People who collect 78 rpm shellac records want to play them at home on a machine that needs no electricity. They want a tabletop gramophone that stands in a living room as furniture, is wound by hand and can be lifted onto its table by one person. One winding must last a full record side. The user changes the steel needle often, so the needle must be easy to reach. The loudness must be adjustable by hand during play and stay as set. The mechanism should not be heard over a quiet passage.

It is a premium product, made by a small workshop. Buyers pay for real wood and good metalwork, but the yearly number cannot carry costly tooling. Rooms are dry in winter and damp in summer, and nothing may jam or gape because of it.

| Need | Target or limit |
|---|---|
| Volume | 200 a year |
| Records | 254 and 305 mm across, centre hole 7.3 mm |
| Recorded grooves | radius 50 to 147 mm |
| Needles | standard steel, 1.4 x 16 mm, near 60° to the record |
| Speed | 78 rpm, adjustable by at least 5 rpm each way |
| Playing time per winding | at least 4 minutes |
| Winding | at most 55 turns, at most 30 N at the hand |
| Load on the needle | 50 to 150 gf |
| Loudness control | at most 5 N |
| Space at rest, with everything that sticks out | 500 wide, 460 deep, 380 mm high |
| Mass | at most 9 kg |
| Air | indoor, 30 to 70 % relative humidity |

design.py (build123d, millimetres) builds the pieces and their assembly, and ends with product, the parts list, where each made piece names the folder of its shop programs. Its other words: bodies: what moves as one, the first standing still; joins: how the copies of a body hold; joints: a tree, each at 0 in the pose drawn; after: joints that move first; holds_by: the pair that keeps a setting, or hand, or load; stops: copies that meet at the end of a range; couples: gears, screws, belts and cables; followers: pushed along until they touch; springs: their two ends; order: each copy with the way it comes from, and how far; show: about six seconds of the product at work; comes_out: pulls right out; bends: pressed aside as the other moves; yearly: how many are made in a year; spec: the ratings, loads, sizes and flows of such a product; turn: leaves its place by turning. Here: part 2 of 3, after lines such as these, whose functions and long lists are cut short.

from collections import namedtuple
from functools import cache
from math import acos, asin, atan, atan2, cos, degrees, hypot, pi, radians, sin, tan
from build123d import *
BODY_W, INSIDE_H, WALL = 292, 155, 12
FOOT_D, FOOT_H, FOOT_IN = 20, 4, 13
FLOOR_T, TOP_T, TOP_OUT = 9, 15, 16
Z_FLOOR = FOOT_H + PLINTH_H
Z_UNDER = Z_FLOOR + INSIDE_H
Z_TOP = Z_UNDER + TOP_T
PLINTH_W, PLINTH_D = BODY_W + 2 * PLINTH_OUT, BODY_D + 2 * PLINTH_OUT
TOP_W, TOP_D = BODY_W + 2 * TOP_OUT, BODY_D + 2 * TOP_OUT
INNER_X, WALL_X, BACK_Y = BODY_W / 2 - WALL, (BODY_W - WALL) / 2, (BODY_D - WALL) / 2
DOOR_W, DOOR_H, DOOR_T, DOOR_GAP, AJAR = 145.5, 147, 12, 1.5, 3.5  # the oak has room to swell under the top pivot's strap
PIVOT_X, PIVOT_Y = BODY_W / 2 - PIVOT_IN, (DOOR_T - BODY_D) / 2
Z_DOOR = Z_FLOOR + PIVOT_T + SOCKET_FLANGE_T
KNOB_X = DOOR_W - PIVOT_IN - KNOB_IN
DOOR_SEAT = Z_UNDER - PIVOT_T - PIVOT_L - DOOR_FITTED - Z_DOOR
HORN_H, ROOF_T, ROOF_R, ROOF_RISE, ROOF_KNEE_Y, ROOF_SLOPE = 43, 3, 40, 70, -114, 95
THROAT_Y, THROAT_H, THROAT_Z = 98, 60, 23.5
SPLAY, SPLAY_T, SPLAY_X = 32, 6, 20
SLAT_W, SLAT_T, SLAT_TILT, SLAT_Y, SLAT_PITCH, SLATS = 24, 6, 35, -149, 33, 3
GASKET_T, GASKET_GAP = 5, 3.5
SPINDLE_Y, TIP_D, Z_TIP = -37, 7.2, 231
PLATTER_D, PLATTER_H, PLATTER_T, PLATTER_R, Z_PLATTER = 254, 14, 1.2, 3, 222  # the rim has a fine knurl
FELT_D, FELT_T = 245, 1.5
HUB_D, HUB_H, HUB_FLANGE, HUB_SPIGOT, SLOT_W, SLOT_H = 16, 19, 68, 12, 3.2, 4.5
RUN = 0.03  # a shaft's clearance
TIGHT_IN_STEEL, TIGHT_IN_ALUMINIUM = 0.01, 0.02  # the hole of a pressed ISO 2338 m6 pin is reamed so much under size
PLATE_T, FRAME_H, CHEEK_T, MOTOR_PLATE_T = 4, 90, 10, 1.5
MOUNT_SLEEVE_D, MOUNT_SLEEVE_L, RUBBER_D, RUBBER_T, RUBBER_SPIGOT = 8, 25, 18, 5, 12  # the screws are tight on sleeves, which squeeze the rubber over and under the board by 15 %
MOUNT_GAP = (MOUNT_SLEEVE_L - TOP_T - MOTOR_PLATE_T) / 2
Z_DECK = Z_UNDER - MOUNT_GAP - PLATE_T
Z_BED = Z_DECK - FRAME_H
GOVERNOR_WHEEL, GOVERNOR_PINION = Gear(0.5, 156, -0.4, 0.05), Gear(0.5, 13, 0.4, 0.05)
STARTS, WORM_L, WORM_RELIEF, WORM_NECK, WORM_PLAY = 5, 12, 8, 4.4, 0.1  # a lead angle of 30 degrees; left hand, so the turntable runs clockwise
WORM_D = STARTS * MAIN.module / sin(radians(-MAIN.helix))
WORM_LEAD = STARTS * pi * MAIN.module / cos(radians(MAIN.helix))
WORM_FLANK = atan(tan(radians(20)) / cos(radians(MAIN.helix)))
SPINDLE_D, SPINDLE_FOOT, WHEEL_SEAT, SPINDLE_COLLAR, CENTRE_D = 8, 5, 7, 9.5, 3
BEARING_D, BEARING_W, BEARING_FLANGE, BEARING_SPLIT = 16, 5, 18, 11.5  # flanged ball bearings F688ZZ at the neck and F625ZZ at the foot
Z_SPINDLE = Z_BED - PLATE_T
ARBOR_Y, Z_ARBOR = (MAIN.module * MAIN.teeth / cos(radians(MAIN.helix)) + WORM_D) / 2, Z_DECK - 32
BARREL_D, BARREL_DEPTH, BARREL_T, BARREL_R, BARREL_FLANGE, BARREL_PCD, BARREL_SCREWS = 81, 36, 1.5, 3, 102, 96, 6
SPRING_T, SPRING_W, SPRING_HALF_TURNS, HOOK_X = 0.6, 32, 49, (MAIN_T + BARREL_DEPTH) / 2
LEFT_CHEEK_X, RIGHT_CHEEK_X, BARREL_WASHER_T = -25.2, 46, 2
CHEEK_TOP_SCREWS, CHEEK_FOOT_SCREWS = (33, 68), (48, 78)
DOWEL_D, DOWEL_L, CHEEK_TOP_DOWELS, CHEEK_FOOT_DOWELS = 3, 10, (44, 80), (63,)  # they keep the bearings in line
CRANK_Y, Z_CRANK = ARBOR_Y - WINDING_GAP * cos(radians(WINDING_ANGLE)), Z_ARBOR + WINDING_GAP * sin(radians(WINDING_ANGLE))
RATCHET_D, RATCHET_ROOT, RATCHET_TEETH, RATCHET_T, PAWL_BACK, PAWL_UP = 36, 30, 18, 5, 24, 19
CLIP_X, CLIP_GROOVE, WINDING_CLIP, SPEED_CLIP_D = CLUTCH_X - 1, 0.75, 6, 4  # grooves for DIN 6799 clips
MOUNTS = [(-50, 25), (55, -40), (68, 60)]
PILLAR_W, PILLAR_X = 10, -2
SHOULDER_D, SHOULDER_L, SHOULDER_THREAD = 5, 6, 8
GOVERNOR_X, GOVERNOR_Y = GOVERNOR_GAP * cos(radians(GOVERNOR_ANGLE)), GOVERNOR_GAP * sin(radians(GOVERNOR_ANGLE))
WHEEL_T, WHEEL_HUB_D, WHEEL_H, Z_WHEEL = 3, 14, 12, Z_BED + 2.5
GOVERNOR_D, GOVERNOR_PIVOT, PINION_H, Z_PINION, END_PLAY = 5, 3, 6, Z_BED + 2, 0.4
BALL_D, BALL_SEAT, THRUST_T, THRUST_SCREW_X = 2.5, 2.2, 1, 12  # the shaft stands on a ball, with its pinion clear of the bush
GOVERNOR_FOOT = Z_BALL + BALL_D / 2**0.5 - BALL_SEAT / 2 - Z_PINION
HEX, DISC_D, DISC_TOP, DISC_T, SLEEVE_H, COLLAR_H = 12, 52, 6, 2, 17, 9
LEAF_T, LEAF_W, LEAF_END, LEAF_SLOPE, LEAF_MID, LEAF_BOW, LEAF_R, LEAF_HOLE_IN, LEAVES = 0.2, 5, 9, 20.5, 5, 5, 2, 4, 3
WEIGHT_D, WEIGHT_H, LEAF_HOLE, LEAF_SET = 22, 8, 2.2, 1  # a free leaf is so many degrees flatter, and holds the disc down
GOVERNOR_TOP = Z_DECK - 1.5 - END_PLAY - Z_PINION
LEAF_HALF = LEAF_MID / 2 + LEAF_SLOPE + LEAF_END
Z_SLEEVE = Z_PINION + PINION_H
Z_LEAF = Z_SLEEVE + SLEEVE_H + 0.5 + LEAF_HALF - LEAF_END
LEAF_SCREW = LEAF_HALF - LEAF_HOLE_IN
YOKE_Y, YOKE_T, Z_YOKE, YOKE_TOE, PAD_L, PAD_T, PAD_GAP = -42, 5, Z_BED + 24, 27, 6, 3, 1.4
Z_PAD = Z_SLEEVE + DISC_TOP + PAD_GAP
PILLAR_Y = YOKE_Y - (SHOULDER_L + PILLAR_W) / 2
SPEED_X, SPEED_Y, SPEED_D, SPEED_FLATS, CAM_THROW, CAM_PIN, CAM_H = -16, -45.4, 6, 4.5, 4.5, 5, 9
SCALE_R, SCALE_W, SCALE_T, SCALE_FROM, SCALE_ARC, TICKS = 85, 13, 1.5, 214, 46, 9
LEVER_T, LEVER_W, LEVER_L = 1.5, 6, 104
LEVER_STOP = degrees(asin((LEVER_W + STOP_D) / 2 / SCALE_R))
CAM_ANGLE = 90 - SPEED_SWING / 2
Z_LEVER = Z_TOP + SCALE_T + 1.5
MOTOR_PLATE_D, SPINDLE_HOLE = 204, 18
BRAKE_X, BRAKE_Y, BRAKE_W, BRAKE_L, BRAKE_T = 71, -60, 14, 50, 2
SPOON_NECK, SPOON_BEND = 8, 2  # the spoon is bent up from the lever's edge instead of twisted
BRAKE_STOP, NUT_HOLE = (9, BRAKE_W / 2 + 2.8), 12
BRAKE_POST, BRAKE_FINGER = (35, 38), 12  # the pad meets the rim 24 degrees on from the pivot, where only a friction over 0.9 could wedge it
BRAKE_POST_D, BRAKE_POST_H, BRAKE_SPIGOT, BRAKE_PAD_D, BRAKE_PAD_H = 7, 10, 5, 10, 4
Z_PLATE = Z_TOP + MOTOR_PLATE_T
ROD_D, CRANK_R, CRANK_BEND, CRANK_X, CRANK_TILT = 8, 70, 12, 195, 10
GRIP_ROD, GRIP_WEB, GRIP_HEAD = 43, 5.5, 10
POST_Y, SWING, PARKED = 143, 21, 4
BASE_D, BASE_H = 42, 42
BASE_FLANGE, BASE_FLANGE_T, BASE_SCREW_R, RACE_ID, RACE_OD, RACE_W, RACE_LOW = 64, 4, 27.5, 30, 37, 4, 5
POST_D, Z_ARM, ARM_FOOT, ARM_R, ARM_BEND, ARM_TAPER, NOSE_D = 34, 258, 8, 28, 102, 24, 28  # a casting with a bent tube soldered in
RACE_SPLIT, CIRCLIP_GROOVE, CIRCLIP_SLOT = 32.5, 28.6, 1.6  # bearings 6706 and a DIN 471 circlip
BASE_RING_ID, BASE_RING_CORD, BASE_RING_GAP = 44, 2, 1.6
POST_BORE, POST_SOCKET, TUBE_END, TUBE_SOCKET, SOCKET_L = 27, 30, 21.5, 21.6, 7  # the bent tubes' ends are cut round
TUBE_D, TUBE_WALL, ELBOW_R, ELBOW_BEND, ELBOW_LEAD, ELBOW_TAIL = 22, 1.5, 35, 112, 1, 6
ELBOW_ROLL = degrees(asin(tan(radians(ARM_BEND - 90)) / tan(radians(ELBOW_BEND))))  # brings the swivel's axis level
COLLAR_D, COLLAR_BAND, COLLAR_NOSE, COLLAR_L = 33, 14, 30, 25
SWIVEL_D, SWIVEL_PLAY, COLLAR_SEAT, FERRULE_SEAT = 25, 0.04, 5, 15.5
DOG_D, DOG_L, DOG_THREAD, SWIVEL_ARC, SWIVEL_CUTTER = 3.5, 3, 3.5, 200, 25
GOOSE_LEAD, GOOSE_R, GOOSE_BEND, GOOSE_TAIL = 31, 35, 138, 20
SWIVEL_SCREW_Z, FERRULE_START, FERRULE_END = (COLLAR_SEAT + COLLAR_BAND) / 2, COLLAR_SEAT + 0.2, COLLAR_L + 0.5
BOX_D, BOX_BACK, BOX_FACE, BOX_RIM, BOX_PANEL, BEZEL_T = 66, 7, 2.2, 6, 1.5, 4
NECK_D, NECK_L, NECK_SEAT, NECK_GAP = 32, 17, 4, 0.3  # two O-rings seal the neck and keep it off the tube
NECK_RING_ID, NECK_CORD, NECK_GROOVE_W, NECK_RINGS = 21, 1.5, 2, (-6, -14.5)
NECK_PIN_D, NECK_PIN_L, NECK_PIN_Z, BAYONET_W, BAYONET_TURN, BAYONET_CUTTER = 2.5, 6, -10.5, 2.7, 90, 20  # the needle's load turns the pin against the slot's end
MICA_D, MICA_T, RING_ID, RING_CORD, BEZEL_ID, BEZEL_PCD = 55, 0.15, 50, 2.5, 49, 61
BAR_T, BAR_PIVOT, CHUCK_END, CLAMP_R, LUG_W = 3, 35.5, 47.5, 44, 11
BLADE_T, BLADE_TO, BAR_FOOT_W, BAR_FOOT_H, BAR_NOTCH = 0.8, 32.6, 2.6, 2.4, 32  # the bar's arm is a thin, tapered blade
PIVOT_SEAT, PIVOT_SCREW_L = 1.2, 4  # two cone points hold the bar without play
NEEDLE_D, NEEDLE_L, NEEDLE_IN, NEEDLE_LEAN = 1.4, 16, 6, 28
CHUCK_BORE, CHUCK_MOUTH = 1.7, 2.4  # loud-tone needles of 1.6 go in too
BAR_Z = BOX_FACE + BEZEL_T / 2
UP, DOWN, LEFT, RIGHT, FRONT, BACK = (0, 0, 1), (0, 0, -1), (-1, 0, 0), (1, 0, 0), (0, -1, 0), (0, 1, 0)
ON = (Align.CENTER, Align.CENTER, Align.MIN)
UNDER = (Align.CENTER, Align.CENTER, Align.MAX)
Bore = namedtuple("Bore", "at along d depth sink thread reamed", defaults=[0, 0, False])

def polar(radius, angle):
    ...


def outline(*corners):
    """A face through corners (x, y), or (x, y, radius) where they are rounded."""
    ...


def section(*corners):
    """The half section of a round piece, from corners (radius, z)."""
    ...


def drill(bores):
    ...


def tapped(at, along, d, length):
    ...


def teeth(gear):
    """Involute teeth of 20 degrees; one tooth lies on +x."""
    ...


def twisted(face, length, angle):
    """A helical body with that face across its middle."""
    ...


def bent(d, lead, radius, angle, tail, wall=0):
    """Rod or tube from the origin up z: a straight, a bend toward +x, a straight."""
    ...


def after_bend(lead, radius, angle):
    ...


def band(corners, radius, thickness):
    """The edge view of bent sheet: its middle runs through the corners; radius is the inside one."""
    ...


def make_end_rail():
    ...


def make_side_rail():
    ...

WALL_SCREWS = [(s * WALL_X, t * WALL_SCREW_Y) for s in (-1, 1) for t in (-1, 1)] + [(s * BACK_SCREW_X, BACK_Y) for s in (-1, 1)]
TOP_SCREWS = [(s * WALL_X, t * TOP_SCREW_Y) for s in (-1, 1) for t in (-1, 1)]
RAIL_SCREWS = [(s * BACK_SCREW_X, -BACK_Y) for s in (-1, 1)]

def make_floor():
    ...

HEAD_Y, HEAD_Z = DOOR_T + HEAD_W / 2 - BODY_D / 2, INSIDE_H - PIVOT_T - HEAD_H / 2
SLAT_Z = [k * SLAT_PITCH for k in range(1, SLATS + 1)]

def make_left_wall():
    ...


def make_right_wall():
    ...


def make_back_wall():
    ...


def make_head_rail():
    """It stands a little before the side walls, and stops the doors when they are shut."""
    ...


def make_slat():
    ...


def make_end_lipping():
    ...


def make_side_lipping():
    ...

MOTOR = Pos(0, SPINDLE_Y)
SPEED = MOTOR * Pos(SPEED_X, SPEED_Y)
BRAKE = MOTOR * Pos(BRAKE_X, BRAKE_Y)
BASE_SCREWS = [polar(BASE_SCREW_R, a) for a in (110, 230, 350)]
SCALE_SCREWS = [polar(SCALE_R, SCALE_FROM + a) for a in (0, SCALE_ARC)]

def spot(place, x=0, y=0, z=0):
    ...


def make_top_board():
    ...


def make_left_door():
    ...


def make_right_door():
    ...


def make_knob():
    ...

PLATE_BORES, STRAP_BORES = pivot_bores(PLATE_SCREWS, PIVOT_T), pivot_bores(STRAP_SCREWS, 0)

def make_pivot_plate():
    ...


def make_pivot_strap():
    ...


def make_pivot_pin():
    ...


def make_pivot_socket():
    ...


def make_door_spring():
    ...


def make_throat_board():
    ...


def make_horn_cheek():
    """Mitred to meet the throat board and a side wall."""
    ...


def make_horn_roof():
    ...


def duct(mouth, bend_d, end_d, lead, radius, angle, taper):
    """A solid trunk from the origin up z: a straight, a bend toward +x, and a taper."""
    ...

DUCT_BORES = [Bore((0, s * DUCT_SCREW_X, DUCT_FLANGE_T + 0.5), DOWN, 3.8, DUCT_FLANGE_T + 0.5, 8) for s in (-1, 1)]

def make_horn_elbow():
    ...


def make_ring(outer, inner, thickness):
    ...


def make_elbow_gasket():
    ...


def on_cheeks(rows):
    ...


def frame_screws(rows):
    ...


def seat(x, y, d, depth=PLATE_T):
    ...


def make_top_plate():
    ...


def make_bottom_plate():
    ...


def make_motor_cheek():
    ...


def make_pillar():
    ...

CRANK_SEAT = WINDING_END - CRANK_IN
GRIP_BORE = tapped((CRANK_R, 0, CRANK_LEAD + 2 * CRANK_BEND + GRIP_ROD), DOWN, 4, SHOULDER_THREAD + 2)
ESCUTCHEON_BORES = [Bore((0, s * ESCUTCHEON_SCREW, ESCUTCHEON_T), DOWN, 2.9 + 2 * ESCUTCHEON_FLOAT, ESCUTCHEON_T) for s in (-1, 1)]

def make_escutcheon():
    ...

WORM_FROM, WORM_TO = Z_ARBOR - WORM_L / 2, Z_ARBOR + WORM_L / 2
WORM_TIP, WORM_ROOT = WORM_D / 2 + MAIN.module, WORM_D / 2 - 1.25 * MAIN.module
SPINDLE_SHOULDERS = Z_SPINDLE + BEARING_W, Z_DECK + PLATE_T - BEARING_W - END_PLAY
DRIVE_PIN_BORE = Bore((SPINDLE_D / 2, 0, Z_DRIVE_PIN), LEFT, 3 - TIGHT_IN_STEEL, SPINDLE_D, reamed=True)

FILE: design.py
DIMPLE = Bore((WHEEL_SEAT / 2, 0, Z_WHEEL + (WHEEL_T + WHEEL_H) / 2), LEFT, 3.1, 0.8)  # for the governor wheel's set screw

def spindle_section(worm, stock=0):
    foot, seat, journal, r = (d / 2 + stock for d in (SPINDLE_FOOT, WHEEL_SEAT - RUN, SPINDLE_D, SPINDLE_D - RUN))
    neck, collar, low, high, (under, over) = WORM_NECK / 2, SPINDLE_COLLAR / 2, WORM_FROM - WORM_RELIEF, WORM_TO + WORM_RELIEF, SPINDLE_SHOULDERS
    return section((0, Z_SPINDLE + CENTRE_D / 2), (CENTRE_D / 2, Z_SPINDLE), (foot, Z_SPINDLE, 0.3), (foot, under), (seat, under), (seat, low), (neck, low), (neck, WORM_FROM), (worm, WORM_FROM),
                   (worm, WORM_TO), (neck, WORM_TO), (neck, high), (WORM_TIP, high), (collar, high + 5), (collar, over), (journal, over), (journal, over + BEARING_W), (r, over + BEARING_W + 1),
                   (r, Z_PLATTER - 1), (TIP_D / 2, Z_PLATTER), (TIP_D / 2, Z_TIP, 3), (0, Z_TIP))


def worm_gap(radius):
    """The width of the worm's groove along its axis."""
    return WORM_LEAD / STARTS / 2 + WORM_PLAY + (2 * radius - WORM_D) * tan(WORM_FLANK)


def make_spindle():
    twist, step, edges = -360 * WORM_L / WORM_LEAD, 360 / STARTS, []
    radii = [WORM_ROOT + (WORM_TIP - WORM_ROOT) * k / 6 for k in range(7)]
    for a in (90 + step * (k + 0.5) for k in range(STARTS)):  # the grooves, across the worm's middle
        fall, rise = ([polar(r, a + side * 180 * worm_gap(r) / WORM_LEAD) for r in radii] for side in (-1, 1))
        edges += [Edge.make_spline([Vector(p) for p in fall[::-1]]), Edge.make_three_point_arc(fall[0], polar(WORM_ROOT, a), rise[0]), Edge.make_spline([Vector(p) for p in rise]),
                  Edge.make_three_point_arc(rise[-1], polar(WORM_TIP, a + step / 2), polar(WORM_TIP, a + step - 180 * worm_gap(WORM_TIP) / WORM_LEAD))]
    with BuildPart() as spindle:
        revolve(spindle_section(WORM_NECK / 2 - 0.5), Axis.Z)
        add(Pos(0, 0, Z_ARBOR) * twisted(Face(Wire(edges)), WORM_L, twist))
        drill([DRIVE_PIN_BORE, DIMPLE])
    return spindle.part


WHEEL_SET_BORE = tapped((WHEEL_HUB_D / 2, 0, (WHEEL_T + WHEEL_H) / 2), LEFT, 3, 5)


def make_governor_wheel():
    with BuildPart() as wheel:
        extrude(teeth(GOVERNOR_WHEEL), WHEEL_T)
        Cylinder(WHEEL_HUB_D / 2, WHEEL_H, align=ON)
        Hole(WHEEL_SEAT / 2)
        drill([WHEEL_SET_BORE])
    return wheel.part


def governor_section(pinion, stock=0):
    pivot, r, top = (GOVERNOR_PIVOT - RUN) / 2 + stock, GOVERNOR_D / 2 + stock, GOVERNOR_TOP
    return section((0, GOVERNOR_FOOT + BALL_SEAT / 2), (BALL_SEAT / 2, GOVERNOR_FOOT), (pivot, GOVERNOR_FOOT, 0.2), (pivot, 0), (pinion, 0), (pinion, PINION_H), (r, PINION_H), (r, top), (pivot, top), (pivot, top + 5, 0.4), (0, top + 5))


def make_governor_shaft():
    with BuildPart() as shaft:
        revolve(governor_section(GOVERNOR_D / 2), Axis.Z)
        extrude(teeth(GOVERNOR_PINION), PINION_H)
    return shaft.part


def hub_bore(angle, z, d):
    return tapped((*polar(HEX / 2, angle), z), (*polar(-1, angle), 0), d, HEX / 2 - 2)


LEAF_ANGLES = [90 + 360 * k / LEAVES for k in range(LEAVES)]
SLEEVE_BORES = [hub_bore(a, Z_LEAF - LEAF_SCREW - Z_SLEEVE, 2) for a in LEAF_ANGLES]
COLLAR_BORES = [hub_bore(a, COLLAR_H / 2, 2) for a in LEAF_ANGLES] + [hub_bore(270, COLLAR_H / 2, 3)]
SLEEVE_ID = GOVERNOR_D + 0.1


def hexagon():
    return outline(*[polar(HEX / 3**0.5, 60 * k) for k in range(6)])


def sleeve_section(hub):
    low = DISC_TOP - DISC_T
    return section((SLEEVE_ID / 2, 0), (4, 0), (4, low), (DISC_D / 2, low), (DISC_D / 2, DISC_TOP), (hub, DISC_TOP), (hub, SLEEVE_H), (SLEEVE_ID / 2, SLEEVE_H))


def make_governor_sleeve():
    with BuildPart() as sleeve:
        revolve(sleeve_section(HEX / 2 - 1), Axis.Z)
        extrude(Pos(0, 0, DISC_TOP) * hexagon(), SLEEVE_H - DISC_TOP)
        Hole(SLEEVE_ID / 2)
        drill(SLEEVE_BORES)
    return sleeve.part


def make_governor_collar():
    with BuildPart() as collar:
        extrude(hexagon(), COLLAR_H)
        Hole(SLEEVE_ID / 2)
        drill(COLLAR_BORES)
    return collar.part


LEAF_PATH = [(s * x, z + LEAF_T / 2) for s in (-1, 1) for x, z in [(LEAF_MID / 2, LEAF_BOW), (LEAF_HALF - LEAF_END, 0), (LEAF_HALF, 0)][::s]]


def make_governor_leaf():
    with BuildPart() as leaf:
        extrude(Plane.XZ * band(LEAF_PATH, LEAF_R, LEAF_T), LEAF_W / 2, both=True)
        with GridLocations(LEAF_SCREW, 0, 3, 1):
            Hole(LEAF_HOLE / 2)
    return leaf.part


def make_governor_weight():
    with BuildPart() as weight:
        Cylinder(WEIGHT_D / 2, WEIGHT_H, align=ON)
        fillet(weight.edges().sort_by(Axis.Z)[-1], 2)
        Hole(1)  # M2
    return weight.part


# ---------------------------------------------------------------- Speed control and brake
YOKE_FACE = SPEED_X + polar(CAM_THROW, CAM_ANGLE)[0] + CAM_PIN / 2 - PILLAR_X
YOKE_BORES = [seat(0, 0, SHOULDER_D + 0.03, YOKE_T)]
YOKE_TOP = Z_DECK - 3.5 - Z_YOKE
PAD_LIFT = 2 * polar(CAM_THROW, CAM_ANGLE)[0] * (YOKE_TOE - PAD_L) / (YOKE_TOP - 1)


def yoke_blank():
    """A bell crank: the toe carries the pad, and the tail's weight keeps the arm on the speed shaft's pin."""
    sole = Z_PAD + PAD_T - Z_YOKE
    return outline((YOKE_TOE, sole), (YOKE_TOE, -1, 2), (4, 5, 4), (YOKE_FACE + 5, YOKE_TOP, 2), (YOKE_FACE, YOKE_TOP, 1), (YOKE_FACE, 45), (-7, 6, 2), (-30, 6, 3), (-30, sole, 3))


def make_speed_yoke():
    with BuildPart() as yoke:
        extrude(yoke_blank(), YOKE_T)
        drill(YOKE_BORES)
    return yoke.part


def make_yoke_pad():
    with BuildPart() as pad:
        with BuildSketch():
            RectangleRounded(PAD_L, YOKE_T, 0.5)
        extrude(amount=PAD_T)
    return pad.part


SPEED_CLIP, SPEED_SEAT = PLATE_T + 0.75, Z_LEVER - Z_DECK
SPEED_END = SPEED_SEAT + LEVER_T - 0.2
SPEED_BORE = tapped((0, 0, SPEED_END), DOWN, 2.5, 6.5)
CAM_AT = polar(CAM_THROW, CAM_ANGLE - SCALE_FROM - LEVER_STOP)
CAM_FLANGE_D, CAM_FLANGE_T = 2 * CAM_THROW + CAM_PIN + 1, 1.5


def speed_shaft_section(foot):
    r, flange = SPEED_D / 2 - RUN, CAM_FLANGE_D / 2
    return section((0, -foot), (flange, -foot), (flange, 0), (r, 0), (r, SPEED_CLIP), (SPEED_CLIP_D / 2, SPEED_CLIP), (SPEED_CLIP_D / 2, SPEED_CLIP + CLIP_GROOVE), (r, SPEED_CLIP + CLIP_GROOVE), (r, SPEED_END), (0, SPEED_END))


def make_speed_shaft():
    with BuildPart() as shaft:
        revolve(speed_shaft_section(CAM_FLANGE_T), Axis.Z)
        with Locations(CAM_AT):
            Cylinder(CAM_PIN / 2, CAM_H, align=UNDER)
        with Locations(*[(0, s * (SPEED_FLATS + SPEED_D) / 2, SPEED_SEAT) for s in (-1, 1)]):
            Box(2 * SPEED_D, SPEED_D, SPEED_D, align=ON, mode=Mode.SUBTRACT)
        drill([SPEED_BORE])
    return shaft.part


def make_speed_lever():
    with BuildPart() as lever:
        with BuildSketch():
            Circle(SPEED_D + 1)
            add(outline((0, -LEVER_W / 2), (LEVER_L - 10, -LEVER_W / 2, 10), (LEVER_L + 2, 0, 0.8), (LEVER_L - 10, LEVER_W / 2, 10), (0, LEVER_W / 2)))
            Rectangle(SPEED_D + 0.2, SPEED_FLATS + 0.2, mode=Mode.SUBTRACT)
        extrude(amount=LEVER_T)
    return lever.part


TICK_ANGLES = [SCALE_FROM + SCALE_ARC / 2 + 4 * (k - TICKS // 2) for k in range(TICKS)]
TICK_L, TICK_W, TICK_DEPTH = 7, 0.2, 0.3

def scale_blank():
    with BuildSketch() as blank:
        SlotArc(Edge.make_circle(SCALE_R, start_angle=SCALE_FROM, end_angle=SCALE_FROM + SCALE_ARC), SCALE_W)
        with Locations(*SCALE_SCREWS):
            Circle(1.6, mode=Mode.SUBTRACT)
    return blank.face()


def make_speed_scale():
    with BuildPart() as plate:
        extrude(scale_blank(), SCALE_T, dir=UP)
        with Locations(*[Rot(0, 0, a) * Pos(SCALE_R, 0, SCALE_T) for a in TICK_ANGLES]):
            Box(TICK_L, TICK_W, TICK_DEPTH, align=UNDER, mode=Mode.SUBTRACT)
    return plate.part

def make_motor_plate():
    """It covers the board's openings, and carries the motor's screws and the brake."""
    holes = {(0, 0): SPINDLE_HOLE, (SPEED_X, SPEED_Y): SPEED_D + 2, (BRAKE_X, BRAKE_Y): 4.1, (BRAKE_X + BRAKE_STOP[0], BRAKE_Y + BRAKE_STOP[1]): 3.2, **dict.fromkeys(MOUNTS, RUBBER_SPIGOT)}
    with BuildPart() as plate:
        Cylinder(MOTOR_PLATE_D / 2, MOTOR_PLATE_T, align=ON)
        for place, d in holes.items():
            with Locations(place):
                Hole(d / 2)
    return plate.part


def brake_arm():
    with BuildSketch() as arm:
        Circle(BRAKE_W / 2)
        add(outline((0, -BRAKE_W / 2), (BRAKE_L, -BRAKE_W / 2), (BRAKE_L, BRAKE_W / 2, 12), (0, BRAKE_W / 2)))
        with BuildLine(mode=Mode.PRIVATE) as finger:
            Line((BRAKE_L / 2, 0), BRAKE_POST)
        SlotArc(finger.edge(), BRAKE_FINGER)
        Circle(SHOULDER_D / 2 + 0.15, mode=Mode.SUBTRACT)
        with Locations(BRAKE_POST):
            Circle(BRAKE_SPIGOT / 2 + 0.1, mode=Mode.SUBTRACT)
    return arm.face()


def spoon():
    x = BRAKE_L - SPOON_NECK / 2
    return outline((x - SPOON_NECK / 2, 0), (x + SPOON_NECK / 2, 0), (x + 11, 2, 3.5), (x + 8, 9.5, 5.5), (x - 5, 9.5, 6.5), (x - 10, 2.5, 2.5))


def make_brake_lever():
    rise = SPOON_BEND + BRAKE_T
    with BuildPart() as lever:
        extrude(brake_arm(), BRAKE_T)
        revolve(Plane.XZ.offset(BRAKE_W / 2) * outline((BRAKE_L - SPOON_NECK, 0), (BRAKE_L, 0), (BRAKE_L, BRAKE_T), (BRAKE_L - SPOON_NECK, BRAKE_T)), Axis((0, -BRAKE_W / 2, rise), LEFT), 90)
        extrude(Pos(0, -BRAKE_W / 2 - SPOON_BEND, rise) * (Plane.XZ * spoon()), BRAKE_T, dir=FRONT)
    return lever.part


def make_brake_post():
    with BuildPart() as post:
        Cylinder(BRAKE_POST_D / 2, BRAKE_POST_H, align=ON)
        with Locations((0, 0, -BRAKE_T)):
            Cylinder(BRAKE_SPIGOT / 2, BRAKE_T + BRAKE_POST_H + BRAKE_PAD_H, align=ON)
    return post.part


def make_brake_pad():
    return make_ring(BRAKE_PAD_D, BRAKE_SPIGOT + 0.1, BRAKE_PAD_H)


# ---------------------------------------------------------------- Turntable
def make_platter():
    rim = (PLATTER_D - PLATTER_T) / 2
    with BuildPart() as platter:
        revolve(Plane.XZ * band([(HUB_SPIGOT / 2, -PLATTER_T / 2), (rim, -PLATTER_T / 2), (rim, -PLATTER_H)], PLATTER_R, PLATTER_T), Axis.Z)
    return platter.part


def hub_section():
    bore, spigot = SPINDLE_D / 2, HUB_SPIGOT / 2 - 0.05
    return section((bore, 0), (HUB_D / 2, 0, 0.5), (HUB_D / 2, HUB_H - 2.5, 2), (HUB_FLANGE / 2, HUB_H - 2.5), (HUB_FLANGE / 2, HUB_H), (spigot, HUB_H), (spigot, HUB_H + PLATTER_T), (bore, HUB_H + PLATTER_T))


def make_turntable_hub():
    with BuildPart() as hub:
        revolve(hub_section(), Axis.Z)
        Box(HUB_FLANGE, SLOT_W, SLOT_H, align=ON, mode=Mode.SUBTRACT)  # for the drive pin
    return hub.part


def make_felt():
    return make_ring(FELT_D, SPINDLE_D, FELT_T)


# ---------------------------------------------------------------- Tonearm
BASE_BORES = [Bore((x, y, BASE_FLANGE_T), DOWN, 3.2, BASE_FLANGE_T, 6) for x, y in BASE_SCREWS]


def base_section():
    race, rim, ring = (RACE_OD + RUN) / 2, BASE_D / 2, BASE_RING_ID / 2 + BASE_RING_CORD
    return section((race + 2, BASE_RING_GAP), (ring, BASE_RING_GAP), (ring, 0), (BASE_FLANGE / 2, 0), (BASE_FLANGE / 2, BASE_FLANGE_T, 1), (rim + 2.5, BASE_FLANGE_T, 0.8), (rim + 2.5, 10, 4), (rim, 15, 6), (rim, BASE_H, 1), (race, BASE_H), (race, BASE_H - RACE_W),
                   (race - 0.8, BASE_H - RACE_W), (race - 0.8, RACE_LOW + RACE_W), (race, RACE_LOW + RACE_W), (race, RACE_LOW), (race + 2, RACE_LOW))


def make_arm_base():
    with BuildPart() as base:
        revolve(base_section(), Axis.Z)
        drill(BASE_BORES)
    return base.part


POST_CLIP, POST_H = RACE_LOW - 2, Z_ARM - Z_TOP


def make_arm_sleeve():
    r, bore, groove, spigot, end = (RACE_ID - RUN) / 2, POST_BORE / 2, CIRCLIP_GROOVE / 2, POST_SOCKET / 2 - 0.1, POST_H + SOCKET_L - 0.5
    with BuildPart() as sleeve:
        revolve(section((bore, 0.6), (r, 0.6, 0.5), (r, POST_CLIP), (groove, POST_CLIP), (groove, POST_CLIP + CIRCLIP_SLOT), (r, POST_CLIP + CIRCLIP_SLOT), (r, BASE_H), (r + 1, BASE_H), (r + 1, BASE_H + 0.6),
                        (POST_D / 2, BASE_H + 0.6), (POST_D / 2, POST_H), (spigot, POST_H), (spigot, end), (bore, end)), Axis.Z)
    return sleeve.part


ARM_PATH = (ARM_FOOT, ARM_R, ARM_BEND, ARM_TAPER)
ARM_CORE = (*ARM_PATH[:3], ARM_TAPER - SOCKET_L - 3)
NOSE = after_bend(*ARM_PATH[:3]) * Pos(0, 0, ARM_TAPER)
TUBE_BORE = TUBE_D - 2 * TUBE_WALL


def make_tone_arm():
    with BuildPart() as arm:
        add(duct(0, POST_D, NOSE_D, *ARM_PATH))
        add(duct(0, POST_BORE, TUBE_BORE, *ARM_CORE), mode=Mode.SUBTRACT)
        Cylinder(POST_SOCKET / 2, SOCKET_L, align=ON, mode=Mode.SUBTRACT)
        with Locations(NOSE):
            Cylinder(TUBE_SOCKET / 2, SOCKET_L + 0.3, align=UNDER, mode=Mode.SUBTRACT)
            Cylinder(TUBE_BORE / 2, SOCKET_L + 3, align=UNDER, mode=Mode.SUBTRACT)
    return arm.part


def tube_ends(lead, radius, angle, tail):
    """The two ends of a bent tube, each with z pointing out of it."""
    return Rot(0, 180, 0), after_bend(lead, radius, angle) * Pos(0, 0, tail)


def sized_tube(path, spigots):
    with BuildPart() as tube:
        add(bent(TUBE_D, *path, TUBE_WALL))
        for end, length in zip(tube_ends(*path), spigots):
            add(end * Solid.revolve(section((TUBE_END / 2 - 0.4, 0), (TUBE_END / 2, -0.4), (TUBE_END / 2, -length), (TUBE_D, -length), (TUBE_D, 0)), 360, Axis.Z), mode=Mode.SUBTRACT)
    return tube.part


def slit_path(wall, cutter, start, stop):
    """Radius and angles of a slitting saw's axis, for a slot through a tube's wall of that mean radius. The slot's ends come out square to the wall."""
    lag = degrees(atan(cutter / 2 / wall))
    return hypot(wall, cutter / 2), start + lag, stop - lag


def slit(wall, cutter, start, stop):
    radius, first, last = slit_path(wall, cutter, start, stop)
    with BuildSketch() as slot:
        SlotArc(Edge.make_circle(radius, start_angle=first, end_angle=last), cutter)
    return slot.face()


ELBOW_PATH, ELBOW_SPIGOTS = (SOCKET_L + ELBOW_LEAD, ELBOW_R, ELBOW_BEND, ELBOW_TAIL), (SOCKET_L, COLLAR_SEAT)


def make_arm_elbow():
    return sized_tube(ELBOW_PATH, ELBOW_SPIGOTS)


SWIVEL_BORE = tapped((0, COLLAR_D / 2, SWIVEL_SCREW_Z), FRONT, 5, 4.5)


def collar_section():
    tube, rim, nose, bore = TUBE_SOCKET / 2, COLLAR_D / 2, COLLAR_NOSE / 2, SWIVEL_D / 2
    return section((tube, 0), (rim - 3.5, 0), (rim, 2.5, 1.5), (rim, COLLAR_BAND, 1.2), (nose, COLLAR_BAND), (nose, COLLAR_BAND + 3.5, 3), (bore + 0.8, COLLAR_BAND + 6.5, 3), (bore + 0.8, COLLAR_L), (bore, COLLAR_L), (bore, COLLAR_SEAT), (tube, COLLAR_SEAT))


def make_arm_collar():
    with BuildPart() as collar:
        revolve(collar_section(), Axis.Z)
        drill([SWIVEL_BORE])
    return collar.part


PARK_SEAT = Bore((0, SWIVEL_D / 2, SWIVEL_SCREW_Z), FRONT, DOG_D + 0.1, 5)
SWIVEL_SLIT = ((SWIVEL_D + TUBE_BORE) / 4, SWIVEL_CUTTER, 90, 90 + SWIVEL_ARC)


def ferrule_section():
    bore, tube, journal = TUBE_BORE / 2, TUBE_SOCKET / 2, (SWIVEL_D - SWIVEL_PLAY) / 2
    return section((bore, FERRULE_START), (journal, FERRULE_START), (journal, FERRULE_END, 0.5), (tube, FERRULE_END), (tube, FERRULE_SEAT - 0.2), (bore, FERRULE_SEAT - 0.2))


def make_gooseneck_ferrule():
    """The dog of the collar's screw runs in the slot: it keeps the gooseneck in, and lies in the slot's round end when that is parked."""
    with BuildPart() as ferrule:
        revolve(ferrule_section(), Axis.Z)
        drill([PARK_SEAT])
        extrude(Pos(0, 0, SWIVEL_SCREW_Z) * slit(*SWIVEL_SLIT), PARK_SEAT.d / 2, both=True, mode=Mode.SUBTRACT)
    return ferrule.part


GOOSE_PATH, GOOSE_SPIGOTS = (GOOSE_LEAD - FERRULE_SEAT, GOOSE_R, GOOSE_BEND, GOOSE_TAIL), (FERRULE_END - FERRULE_SEAT, NECK_L - NECK_SEAT + 1)
BAYONET_WALL, BAYONET_Z, BAYONET_ENTRY = (TUBE_END + TUBE_BORE) / 4, NECK_SEAT + NECK_PIN_Z, 90 - NEEDLE_LEAN + BAYONET_TURN
PIN_ANGLE = degrees(asin(NECK_PIN_D / 2 / BAYONET_WALL))
BAYONET_SLIT = (BAYONET_WALL, BAYONET_CUTTER, 90 - NEEDLE_LEAN - PIN_ANGLE, BAYONET_ENTRY + PIN_ANGLE)


def bayonet_entry():
    with BuildSketch() as entry:
        with Locations(polar(BAYONET_WALL, BAYONET_ENTRY)):
            SlotOverall(8, BAYONET_W, rotation=BAYONET_ENTRY)
    return entry.face()


def make_gooseneck():
    """The soundbox's pin goes down the entry and a quarter turn along the slot, whose end sets the needle's lean."""
    end = tube_ends(*GOOSE_PATH)[1]
    entry, slot = end * bayonet_entry(), end * Pos(0, 0, BAYONET_Z) * slit(*BAYONET_SLIT)
    with BuildPart() as neck:
        add(sized_tube(GOOSE_PATH, GOOSE_SPIGOTS))
        extrude(entry, BAYONET_Z - BAYONET_W / 2, mode=Mode.SUBTRACT)
        extrude(slot, BAYONET_W / 2, both=True, mode=Mode.SUBTRACT)
    return neck.part


# ---------------------------------------------------------------- Soundbox; the needle points along +x
BEZEL_SCREWS = [polar(BEZEL_PCD / 2, a) for a in (25, 120, 240, 335)]
BOX_BORES = [tapped((x, y, BOX_FACE), DOWN, 2, 5) for x, y in BEZEL_SCREWS] + [Bore((-NECK_D / 2, 0, NECK_PIN_Z), RIGHT, NECK_PIN_D - TIGHT_IN_ALUMINIUM, NECK_PIN_L, reamed=True)]
NECK_BORE, NECK_GROOVE_D, NECK_FLOOR = TUBE_END + 2 * NECK_GAP, NECK_RING_ID + 2 * NECK_CORD, NECK_GAP - NECK_SEAT


def soundbox_section(sunk):
    rim, pocket, socket, groove, panel = BOX_D / 2, MICA_D / 2 + 0.25, NECK_BORE / 2, NECK_GROOVE_D / 2, sunk - BOX_BACK
    step = [(rim - BOX_RIM, panel), (rim - BOX_RIM, -BOX_BACK)] if sunk else []
    grooves = [(r, z + s * NECK_GROOVE_W / 2) for z in NECK_RINGS for r, s in ((socket, 1), (groove, 1), (groove, -1), (socket, -1))]
    return section((socket, -NECK_L), (NECK_D / 2, -NECK_L, 0.8), (NECK_D / 2, panel), *step, (rim, -BOX_BACK, 1.5), (rim, BOX_FACE), (pocket, BOX_FACE),
                   (pocket, -BOX_FACE), (TUBE_BORE / 2, -BOX_FACE), (TUBE_BORE / 2, NECK_FLOOR), (socket, NECK_FLOOR), *grooves)


def make_soundbox_body():
    with BuildPart() as body:
        revolve(soundbox_section(BOX_PANEL), Axis.Z)
        drill(BOX_BORES)
    return body.part


PIVOT_BORES = [Bore((BAR_PIVOT, s * LUG_W / 2, BEZEL_T / 2), (0, -s, 0), 2, LUG_W / 2 - 1, thread=(LUG_W - BAR_T) / 2) for s in (-1, 1)]
BEZEL_BORES = [*PIVOT_BORES, *[Bore((x, y, BEZEL_T), DOWN, 2.2, BEZEL_T) for x, y in BEZEL_SCREWS]]


def bezel_blank():
    """A closed ring; only its lug is forked for the needle bar."""
    with BuildSketch() as blank:
        Circle(BOX_D / 2)
        add(outline((0, -LUG_W / 2), (BAR_PIVOT + 3, -LUG_W / 2, 1), (BAR_PIVOT + 3, LUG_W / 2, 1), (0, LUG_W / 2)))
        Circle(BEZEL_ID / 2, mode=Mode.SUBTRACT)
        with Locations((BAR_NOTCH, 0)):
            Rectangle(LUG_W, BAR_T + 0.8, align=(Align.MIN, Align.CENTER), mode=Mode.SUBTRACT)
    return blank.face()


def make_bezel():
    with BuildPart() as bezel:
        extrude(bezel_blank(), BEZEL_T)
        drill(BEZEL_BORES)
    return bezel.part


CHUCK_TOP, CHUCK_FOOT = 3.5, 1.8
BAR_BORES = [Bore((BAR_PIVOT, BAR_Z, BAR_T), DOWN, PIVOT_SEAT, BAR_T), Bore((CHUCK_END, 0, BAR_T / 2), LEFT, CHUCK_BORE, NEEDLE_IN, CHUCK_MOUTH),
             tapped((0, MICA_T / 2, BAR_T / 2), BACK, 1.6, BAR_FOOT_H), tapped((CLAMP_R, CHUCK_TOP, BAR_T / 2), FRONT, 2, CHUCK_TOP + CHUCK_FOOT)]


def bar_blank():
    """Seen from the side: the foot on the mica, the blade that arches over the bezel, the pivot's eye and the needle's chuck."""
    foot, sole, arch = BAR_FOOT_W / 2, MICA_T / 2, BOX_FACE + BEZEL_T + 0.6
    return outline((-foot, sole), (foot, sole), (foot, 1), (BEZEL_ID / 2 - 1, arch, 10), (BLADE_TO, arch), (BLADE_TO, BOX_FACE + 0.5), (BOX_D / 2 + 0.8, BOX_FACE + 0.5), (BAR_PIVOT + 4, -CHUCK_FOOT, 1), (CHUCK_END, -CHUCK_FOOT, 0.4),
                   (CHUCK_END, CHUCK_TOP, 0.6), (BAR_PIVOT + 4, CHUCK_TOP, 0.5), (BAR_PIVOT - 1, arch + 3.6, 1.5), (BEZEL_ID / 2 - 1, arch + 3.2, 10), (foot, sole + BAR_FOOT_H), (-foot, sole + BAR_FOOT_H))


def blade_flank():
    """What is milled from each side of the bar."""
    return outline((BAR_FOOT_W / 2, -5, 4), (BLADE_TO, -5, 4), (BLADE_TO, 16, 4), (BAR_FOOT_W / 2, 16, 4))


def make_needle_bar():
    with BuildPart() as bar:
        extrude(bar_blank(), BAR_T)
        for z in (0, (BAR_T + BLADE_T) / 2):
            extrude(Pos(0, 0, z) * blade_flank(), (BAR_T - BLADE_T) / 2, mode=Mode.SUBTRACT)
        drill(BAR_BORES)
    return bar.part


# ---------------------------------------------------------------- Bought parts
def cross_recess(top, d):
    with Locations((0, 0, top)):
        for angle in (0, 90):
            Box(d, d / 5, d / 3, rotation=(0, 0, angle), align=UNDER, mode=Mode.SUBTRACT)


@cache
def make_pan_screw(d, length):
    head, high = {1.6: (3.2, 1.3), 2: (4, 1.6), 2.5: (5, 2.1), 2.9: (5.6, 2.4), 3: (5.6, 2.4), 4: (8, 3.1)}[d]
    with BuildPart() as screw:
        revolve(section((0, -length), (0.38 * d, -length), (d / 2, 0.12 * d - length), (d / 2, 0), (head / 2, 0), (head / 2, high, 0.55 * high), (0, high)), Axis.Z)
        cross_recess(high, d)
    return screw.part


@cache
def make_countersunk_screw(d, length, head=0):
    """A wood screw, or with a head size a machine screw."""
    point, head = (0.4 * d, 0.1 * d) if head else (0.1, 1.2 * d), head or 2 * d
    with BuildPart() as screw:
        revolve(section((0, -length), (point[0], -length), (d / 2, point[1] - length), (d / 2, (d - head) / 2), (head / 2, 0), (0, 0)), Axis.Z)
        cross_recess(0, d)
    return screw.part


def make_set_screw(d, length, point=0.76):
    """The point's diameter is given as a share of the thread's."""
    with BuildPart() as screw:
        Cylinder(d / 2, length, align=UNDER)
        chamfer(screw.edges().sort_by(Axis.Z)[0], (1 - point) * d / 2)
        with BuildSketch():
            RegularPolygon(d / 4, 6, major_radius=False)
        extrude(amount=-d / 2, mode=Mode.SUBTRACT)
    return screw.part


def make_shoulder_screw():
    with BuildPart() as screw:
        revolve(section((0, -SHOULDER_THREAD), (2, -SHOULDER_THREAD, 0.4), (2, -2), (1.5, -2), (1.5, 0), (SHOULDER_D / 2, 0), (SHOULDER_D / 2, SHOULDER_L), (4.5, SHOULDER_L), (4.5, SHOULDER_L + 4, 0.4), (0, SHOULDER_L + 4)), Axis.Z)
        with BuildSketch(Plane.XY.offset(SHOULDER_L + 4)):
            RegularPolygon(1.25, 6, major_radius=False)
        extrude(amount=-2, mode=Mode.SUBTRACT)
    return screw.part


def make_lock_nut():
    with BuildPart() as nut:
        with BuildSketch():
            RegularPolygon(3.5, 6, major_radius=False)
        extrude(amount=3.2)
        Cylinder(3.3, 5, align=ON)
        fillet(nut.edges().sort_by(Axis.Z)[-1], 0.5)
        Hole(2)
    return nut.part


def make_thumb_screw():
    with BuildPart() as screw:
        revolve(section((0, -4), (1, -4, 0.2), (1, 0), (1.8, 0), (1.8, 2), (3.5, 2, 0.4), (3.5, 4.2, 0.6), (0, 4.2)), Axis.Z)
    return screw.part


@cache
def make_bush(bore, outer, length, flange, flange_t):
    with BuildPart() as bush:
        Cylinder(flange / 2, flange_t, align=ON)
        Cylinder(outer / 2, length - flange_t, align=UNDER)
        Hole(bore / 2)
    return bush.part


def make_e_clip(groove, outer):
    with BuildPart() as clip:
        add(make_ring(outer, groove, 0.7))
        Box(outer, 0.85 * groove, 2, align=(Align.MIN, Align.CENTER, Align.CENTER), mode=Mode.SUBTRACT)
    return clip.part


def make_circlip():
    with BuildPart() as clip:
        with BuildSketch():
            with Locations((0, 0.7)):
                Circle(17.1)
            with Locations((-4.1, -16.4), (4.1, -16.4)):
                RectangleRounded(4, 5, 1)
                Circle(1, mode=Mode.SUBTRACT)
            Circle(CIRCLIP_GROOVE / 2, mode=Mode.SUBTRACT)
            Rectangle(4.2, 20, align=(Align.CENTER, Align.MAX), mode=Mode.SUBTRACT)
        extrude(amount=1.5)
    return clip.part


@cache
def make_dowel(d, length):
    with BuildPart() as pin:
        Cylinder(d / 2, length, align=ON)
        chamfer(pin.edges().filter_by(GeomType.CIRCLE), d / 10)
    return pin.part


def make_dog_screw():
    with BuildPart() as screw:
        revolve(section((0, -DOG_THREAD - DOG_L), (DOG_D / 2, -DOG_THREAD - DOG_L, 0.2), (DOG_D / 2, -DOG_THREAD), (2.5, -DOG_THREAD), (2.5, 0), (3.25, 0), (3.25, 2.7, 0.8), (0, 2.7)), Axis.Z)
        with Locations((0, 0, 2.7)):
            Box(7, 0.8, 1.3, align=UNDER, mode=Mode.SUBTRACT)
    return screw.part


def make_rubber_washer():
    with BuildPart() as washer:
        Cylinder(RUBBER_D / 2, RUBBER_T, align=ON)
        Cylinder(RUBBER_SPIGOT / 2, RUBBER_T, align=UNDER)
        Hole(MOUNT_SLEEVE_D / 2)
    return washer.part


RIVET_GRIP = BARREL_T + SPRING_T + 0.1

def make_rivet():
    with BuildPart() as rivet:
        revolve(section((0, 1.8), (2.6, 1.8, 1.7), (2.6, 0), (1.5, 0), (1.5, -RIVET_GRIP), (2.6, -RIVET_GRIP), (2.6, -RIVET_GRIP - 1.8, 1.7), (0, -RIVET_GRIP - 1.8)), Axis.Z)
    return rivet.part


def make_ball():
    with BuildPart() as ball:
        Sphere(BALL_D / 2)
    return ball.part


def make_foot():
    with BuildPart() as foot:
        Cone(0.42 * FOOT_D, FOOT_D / 2, FOOT_H, align=UNDER)
    return foot.part


@cache
def make_o_ring(bore, cord):
    with BuildPart() as ring:
        Torus((bore + cord) / 2, cord / 2)
    return ring.part


def make_needle():
    with BuildPart() as needle:
        revolve(section((0, 0), (NEEDLE_D / 2, 0), (NEEDLE_D / 2, NEEDLE_L - 5), (0.08, NEEDLE_L), (0, NEEDLE_L)), Axis.Z)
    return needle.part

# ---------------------------------------------------------------- Places
def facing(at, way):
    return Location(Plane(at, z_dir=way))


def driven(place, bore, proud=0):
    """The place of a screw in a piece's hole, its head so far before the hole's mouth."""
    return place * facing(bore.at, -Vector(bore.along)) * Pos(0, 0, proud)


def height(z, place=MOTOR):
    return place * Pos(0, 0, z)


def way(place, z=1):
    return tuple(Vector(spot(place, z=z)) - place.position)


FLIP, ALONG_X, ON_EDGE = Rot(180, 0, 0), Rot(0, 90, 0), Location(Plane.YZ)
DOORS = [Pos(-PIVOT_X, PIVOT_Y, Z_DOOR) * Rot(0, 0, -AJAR), Pos(PIVOT_X, PIVOT_Y, Z_DOOR)]
PIVOT_PLATES = [Pos(s * PIVOT_X, PIVOT_Y, Z_FLOOR) * Rot(0, 0, 90 + 90 * s) for s in (-1, 1)]
PIVOT_STRAPS = [Pos(s * PIVOT_X, PIVOT_Y, Z_UNDER) * Rot(0, 0, 90) * FLIP for s in (-1, 1)]
KNOBS = [door * Pos(-side * KNOB_X, 0, DOOR_H / 2) * Rot(90, 0, 0) for door, side in zip(DOORS, (-1, 1))]
HORN_CHEEKS = [Pos(s * (SPLAY_X + SPLAY_T / 2 / cos(radians(SPLAY))), THROAT_Y - WALL, Z_FLOOR + HORN_H / 2) * Rot(0, 90 - 90 * s, 0) * Rot(0, 0, SPLAY - 90) for s in (-1, 1)]
DUCT = Location(Plane((0, THROAT_Y, Z_FLOOR + THROAT_Z), UP, BACK))
ARBOR = MOTOR * Pos(0, ARBOR_Y, Z_ARBOR) * ALONG_X
BARREL = ARBOR * Rot(0, 0, 180)
WINDER = MOTOR * Pos(0, CRANK_Y, Z_CRANK) * ALONG_X
CRANK = WINDER * Pos(0, 0, CRANK_SEAT) * Rot(0, 0, -90 - CRANK_TILT)
GRIP = CRANK * Pos(GRIP_BORE.at) * Pos(0, 0, -GRIP_ROD)
ESCUTCHEON = WINDER * Pos(0, 0, BODY_W / 2)
PAWL = MOTOR * Pos(RIGHT_CHEEK_X + CHEEK_T, ARBOR_Y + PAWL_BACK, Z_ARBOR + PAWL_UP) * ON_EDGE
FOOT_BEARING, NECK_BEARING = height(Z_BED), height(Z_DECK - END_PLAY) * FLIP
GOVERNOR = MOTOR * Pos(GOVERNOR_X, GOVERNOR_Y)
LEAF_PLACES = [height(Z_LEAF, GOVERNOR) * Rot(0, 0, a) * Pos(HEX / 2, 0) * ALONG_X for a in LEAF_ANGLES]
GOVERNOR_COLLAR = height(Z_LEAF + LEAF_SCREW - COLLAR_H / 2, GOVERNOR)
YOKE = MOTOR * Pos(PILLAR_X, YOKE_Y + YOKE_T / 2, Z_YOKE) * Rot(90, 0, 0)
LEVER = SPEED * Rot(0, 0, SCALE_FROM + LEVER_STOP)
BRAKE_LEVER = height(Z_PLATE + 0.8, BRAKE)
POST = Pos(0, POST_Y, Z_TOP)
ARM = height(POST_H, POST) * Rot(0, 0, SWING - 90)
ELBOW = ARM * NOSE * Rot(0, 0, -90 - ELBOW_ROLL) * Pos(0, 0, -SOCKET_L)
MOUTH = ELBOW * after_bend(SOCKET_L + ELBOW_LEAD, ELBOW_R, ELBOW_BEND) * Pos(0, 0, ELBOW_TAIL - COLLAR_SEAT)
SWIVEL = Location(Plane(MOUTH.position, Vector(way(MOUTH)).cross(Vector(UP)), way(MOUTH))) * Rot(0, 0, -PARKED)
BOX = SWIVEL * after_bend(GOOSE_LEAD, GOOSE_R, GOOSE_BEND) * Pos(0, 0, GOOSE_TAIL + NECK_SEAT) * Rot(0, 0, 270 - NEEDLE_LEAN)
BAR = BOX * Pos(0, BAR_T / 2) * Rot(90, 0, 0)
PIVOT_SCREWS = [driven(height(BOX_FACE, BOX), b, PIVOT_SCREW_L - (LUG_W - BAR_T + PIVOT_SEAT - 0.5) / 2) for b in PIVOT_BORES]
NEEDLE = BOX * Pos(CHUCK_END - NEEDLE_IN, 0, (NEEDLE_D - CHUCK_BORE) / 2) * ALONG_X
NEEDLE_SCREW = BOX * Pos(CLAMP_R, 0, NEEDLE_D - CHUCK_BORE / 2 + 4)
RACES = [height(z, POST) for z in (RACE_LOW, BASE_H - RACE_W)]
POINT = (SWIVEL.inverse() * NEEDLE * Pos(0, 0, NEEDLE_L)).position
PLAYING = 180 - PARKED - degrees(atan2(-POINT.Y, POINT.X) - asin((SWIVEL.position.Z - Z_PLATTER - FELT_T) / hypot(POINT.X, POINT.Y)))

if __name__ == "__main__":
    end_rail, side_rail, slat, horn_cheek, foot = make_end_rail(), make_side_rail(), make_slat(), make_horn_cheek(), make_foot()
    pivot_pin, pivot_socket, knob, motor_cheek = make_pivot_pin(), make_pivot_socket(), make_knob(), make_motor_cheek()
    leaf, weight, shoulder_screw, set_screw = make_governor_leaf(), make_governor_weight(), make_shoulder_screw(), make_set_screw(3, 4)
    frame_screw, barrel_screw, leaf_screw, short_screw = make_pan_screw(4, 12), make_pan_screw(2.5, 6), make_pan_screw(2, 3), make_pan_screw(3, 5)
    end_lipping, side_lipping, pivot_plate, pivot_strap = make_end_lipping(), make_side_lipping(), make_pivot_plate(), make_pivot_strap()
    rubber_washer, bearing_ring = make_rubber_washer(), make_bush(BEARING_SPLIT + 0.1, BEARING_D, BEARING_W, BEARING_FLANGE, BEARING_W - PLATE_T)
    assembly = Compound(children=[
        Pos(0, 0, Z_FLOOR - FLOOR_T) * make_floor(),  # Floor-1
        *[Rot(0, 0, a) * Pos(0, -PLINTH_D / 2, FOOT_H) * end_rail for a in (0, 180)],  # End rail
        *[Rot(0, 0, a) * Pos(0, -PLINTH_W / 2, FOOT_H) * side_rail for a in (-90, 90)],  # Side rail
        *[Pos(s * (PLINTH_W / 2 - FOOT_IN), t * (PLINTH_D / 2 - FOOT_IN), FOOT_H) * foot for t in (-1, 1) for s in (-1, 1)],  # Foot
        Pos(-INNER_X, 0, Z_FLOOR) * make_left_wall(),  # Left wall-1
        Pos(INNER_X, 0, Z_FLOOR) * make_right_wall(),  # Right wall-1
        Pos(0, BACK_Y, Z_FLOOR) * make_back_wall(),  # Back wall-1
        *[Pos(x, y, FOOT_H) * FLIP * make_countersunk_screw(3.5, 40) for x, y in WALL_SCREWS],  # Wall screw
        *[Pos(x, y, FOOT_H) * FLIP * make_countersunk_screw(3.5, 20) for x, y in RAIL_SCREWS],  # Rail screw
        Pos(0, HEAD_Y, Z_FLOOR + HEAD_Z) * make_head_rail(),  # Head rail-1
        *[Pos(0, SLAT_Y, Z_FLOOR + z) * Rot(SLAT_TILT, 0, 0) * slat for z in SLAT_Z],  # Slat
        Pos(0, THROAT_Y, Z_FLOOR) * make_throat_board(),  # Throat board-1
        *[place * horn_cheek for place in HORN_CHEEKS],  # Horn cheek
        Pos(0, 0, Z_FLOOR) * make_horn_roof(),  # Horn roof-1
        DUCT * make_horn_elbow(),  # Horn elbow-1
        *[driven(DUCT, b, -0.5) * make_countersunk_screw(3.5, 16) for b in DUCT_BORES],  # Elbow screw
        Pos(0, POST_Y, Z_UNDER - GASKET_GAP) * make_elbow_gasket(),  # Elbow gasket-1
        Pos(0, 0, Z_UNDER) * make_top_board(),  # Top board-1
        *[Rot(0, 0, a) * Pos(0, -TOP_D / 2, Z_UNDER) * end_lipping for a in (0, 180)],  # End lipping
        *[Rot(0, 0, a) * Pos(0, -TOP_W / 2, Z_UNDER) * side_lipping for a in (-90, 90)],  # Side lipping
        *[Pos(x, y, Z_TOP) * make_countersunk_screw(3.5, 35) for x, y in TOP_SCREWS],  # Top screw
        DOORS[0] * make_left_door(),  # Left door-1
        DOORS[1] * make_right_door(),  # Right door-1
        *[place * pivot_plate for place in PIVOT_PLATES],  # Pivot plate
        *[place * pivot_strap for place in PIVOT_STRAPS],  # Pivot strap
        *[driven(place, b) * make_countersunk_screw(2.5, 10) for place in PIVOT_PLATES for b in PLATE_BORES[1:]],  # Plate screw
        *[driven(place, b) * make_countersunk_screw(2.5, 16) for place in PIVOT_STRAPS for b in STRAP_BORES[1:]],  # Strap screw
        *[place * pivot_pin for ends in zip(PIVOT_PLATES, PIVOT_STRAPS) for place in ends],  # Pivot pin
        *[door * end * pivot_socket for door in DOORS for end in (Pos(), Pos(0, 0, DOOR_H) * FLIP)],  # Pivot socket
        *[height(DOOR_SEAT, door) * make_door_spring() for door in DOORS],  # Door spring
        *[height(DOOR_T / 2, place) * knob for place in KNOBS],  # Knob
        *[height(-DOOR_T / 2, place) * FLIP * make_countersunk_screw(3, 16, 6.7) for place in KNOBS],  # Knob screw
        ESCUTCHEON * make_escutcheon(),  # Escutcheon-1
        *[driven(ESCUTCHEON, b) * make_ring(9, 3.2, 0.8) for b in ESCUTCHEON_BORES],  # Escutcheon washer
        *[driven(ESCUTCHEON, b, 0.8) * make_pan_screw(2.9, 13) for b in ESCUTCHEON_BORES],  # Escutcheon screw
        height(Z_DECK) * make_top_plate(),  # Top plate-1
        height(Z_BED - PLATE_T) * make_bottom_plate(),  # Bottom plate-1
        *[MOTOR * Pos(x, 0, Z_BED) * ON_EDGE * motor_cheek for x in (LEFT_CHEEK_X, RIGHT_CHEEK_X)],  # Motor cheek
        MOTOR * Pos(PILLAR_X, PILLAR_Y, Z_BED) * make_pillar(),  # Pillar-1
        *[MOTOR * Pos(x, y, Z_BED - PLATE_T) * FLIP * frame_screw for x, y in frame_screws(CHEEK_FOOT_SCREWS)],  # Frame screw
        *[MOTOR * Pos(x, y, Z_DECK + PLATE_T) * frame_screw for x, y in frame_screws(CHEEK_TOP_SCREWS)],  # Frame screw
        *[MOTOR * Pos(x, y, Z_BED - PLATE_T) * make_dowel(DOWEL_D, DOWEL_L) for x, y in on_cheeks(CHEEK_FOOT_DOWELS)],  # Frame dowel
        *[MOTOR * Pos(x, y, Z_DECK + PLATE_T) * FLIP * make_dowel(DOWEL_D, DOWEL_L) for x, y in on_cheeks(CHEEK_TOP_DOWELS)],  # Frame dowel
        *[MOTOR * Pos(x, y) * end * rubber_washer for end in (Pos(0, 0, Z_UNDER) * FLIP, Pos(0, 0, Z_PLATE)) for x, y in MOUNTS],  # Rubber washer
        *[MOTOR * Pos(x, y, Z_DECK + PLATE_T) * make_ring(MOUNT_SLEEVE_D, 4.3, MOUNT_SLEEVE_L) for x, y in MOUNTS],  # Mount sleeve
        *[MOTOR * Pos(x, y, Z_PLATE + MOUNT_GAP) * make_ring(RUBBER_D, 4.3, 1) for x, y in MOUNTS],  # Mount washer
        *[MOTOR * Pos(x, y, Z_PLATE + MOUNT_GAP + 1) * make_pan_screw(4, 30) for x, y in MOUNTS],  # Motor screw
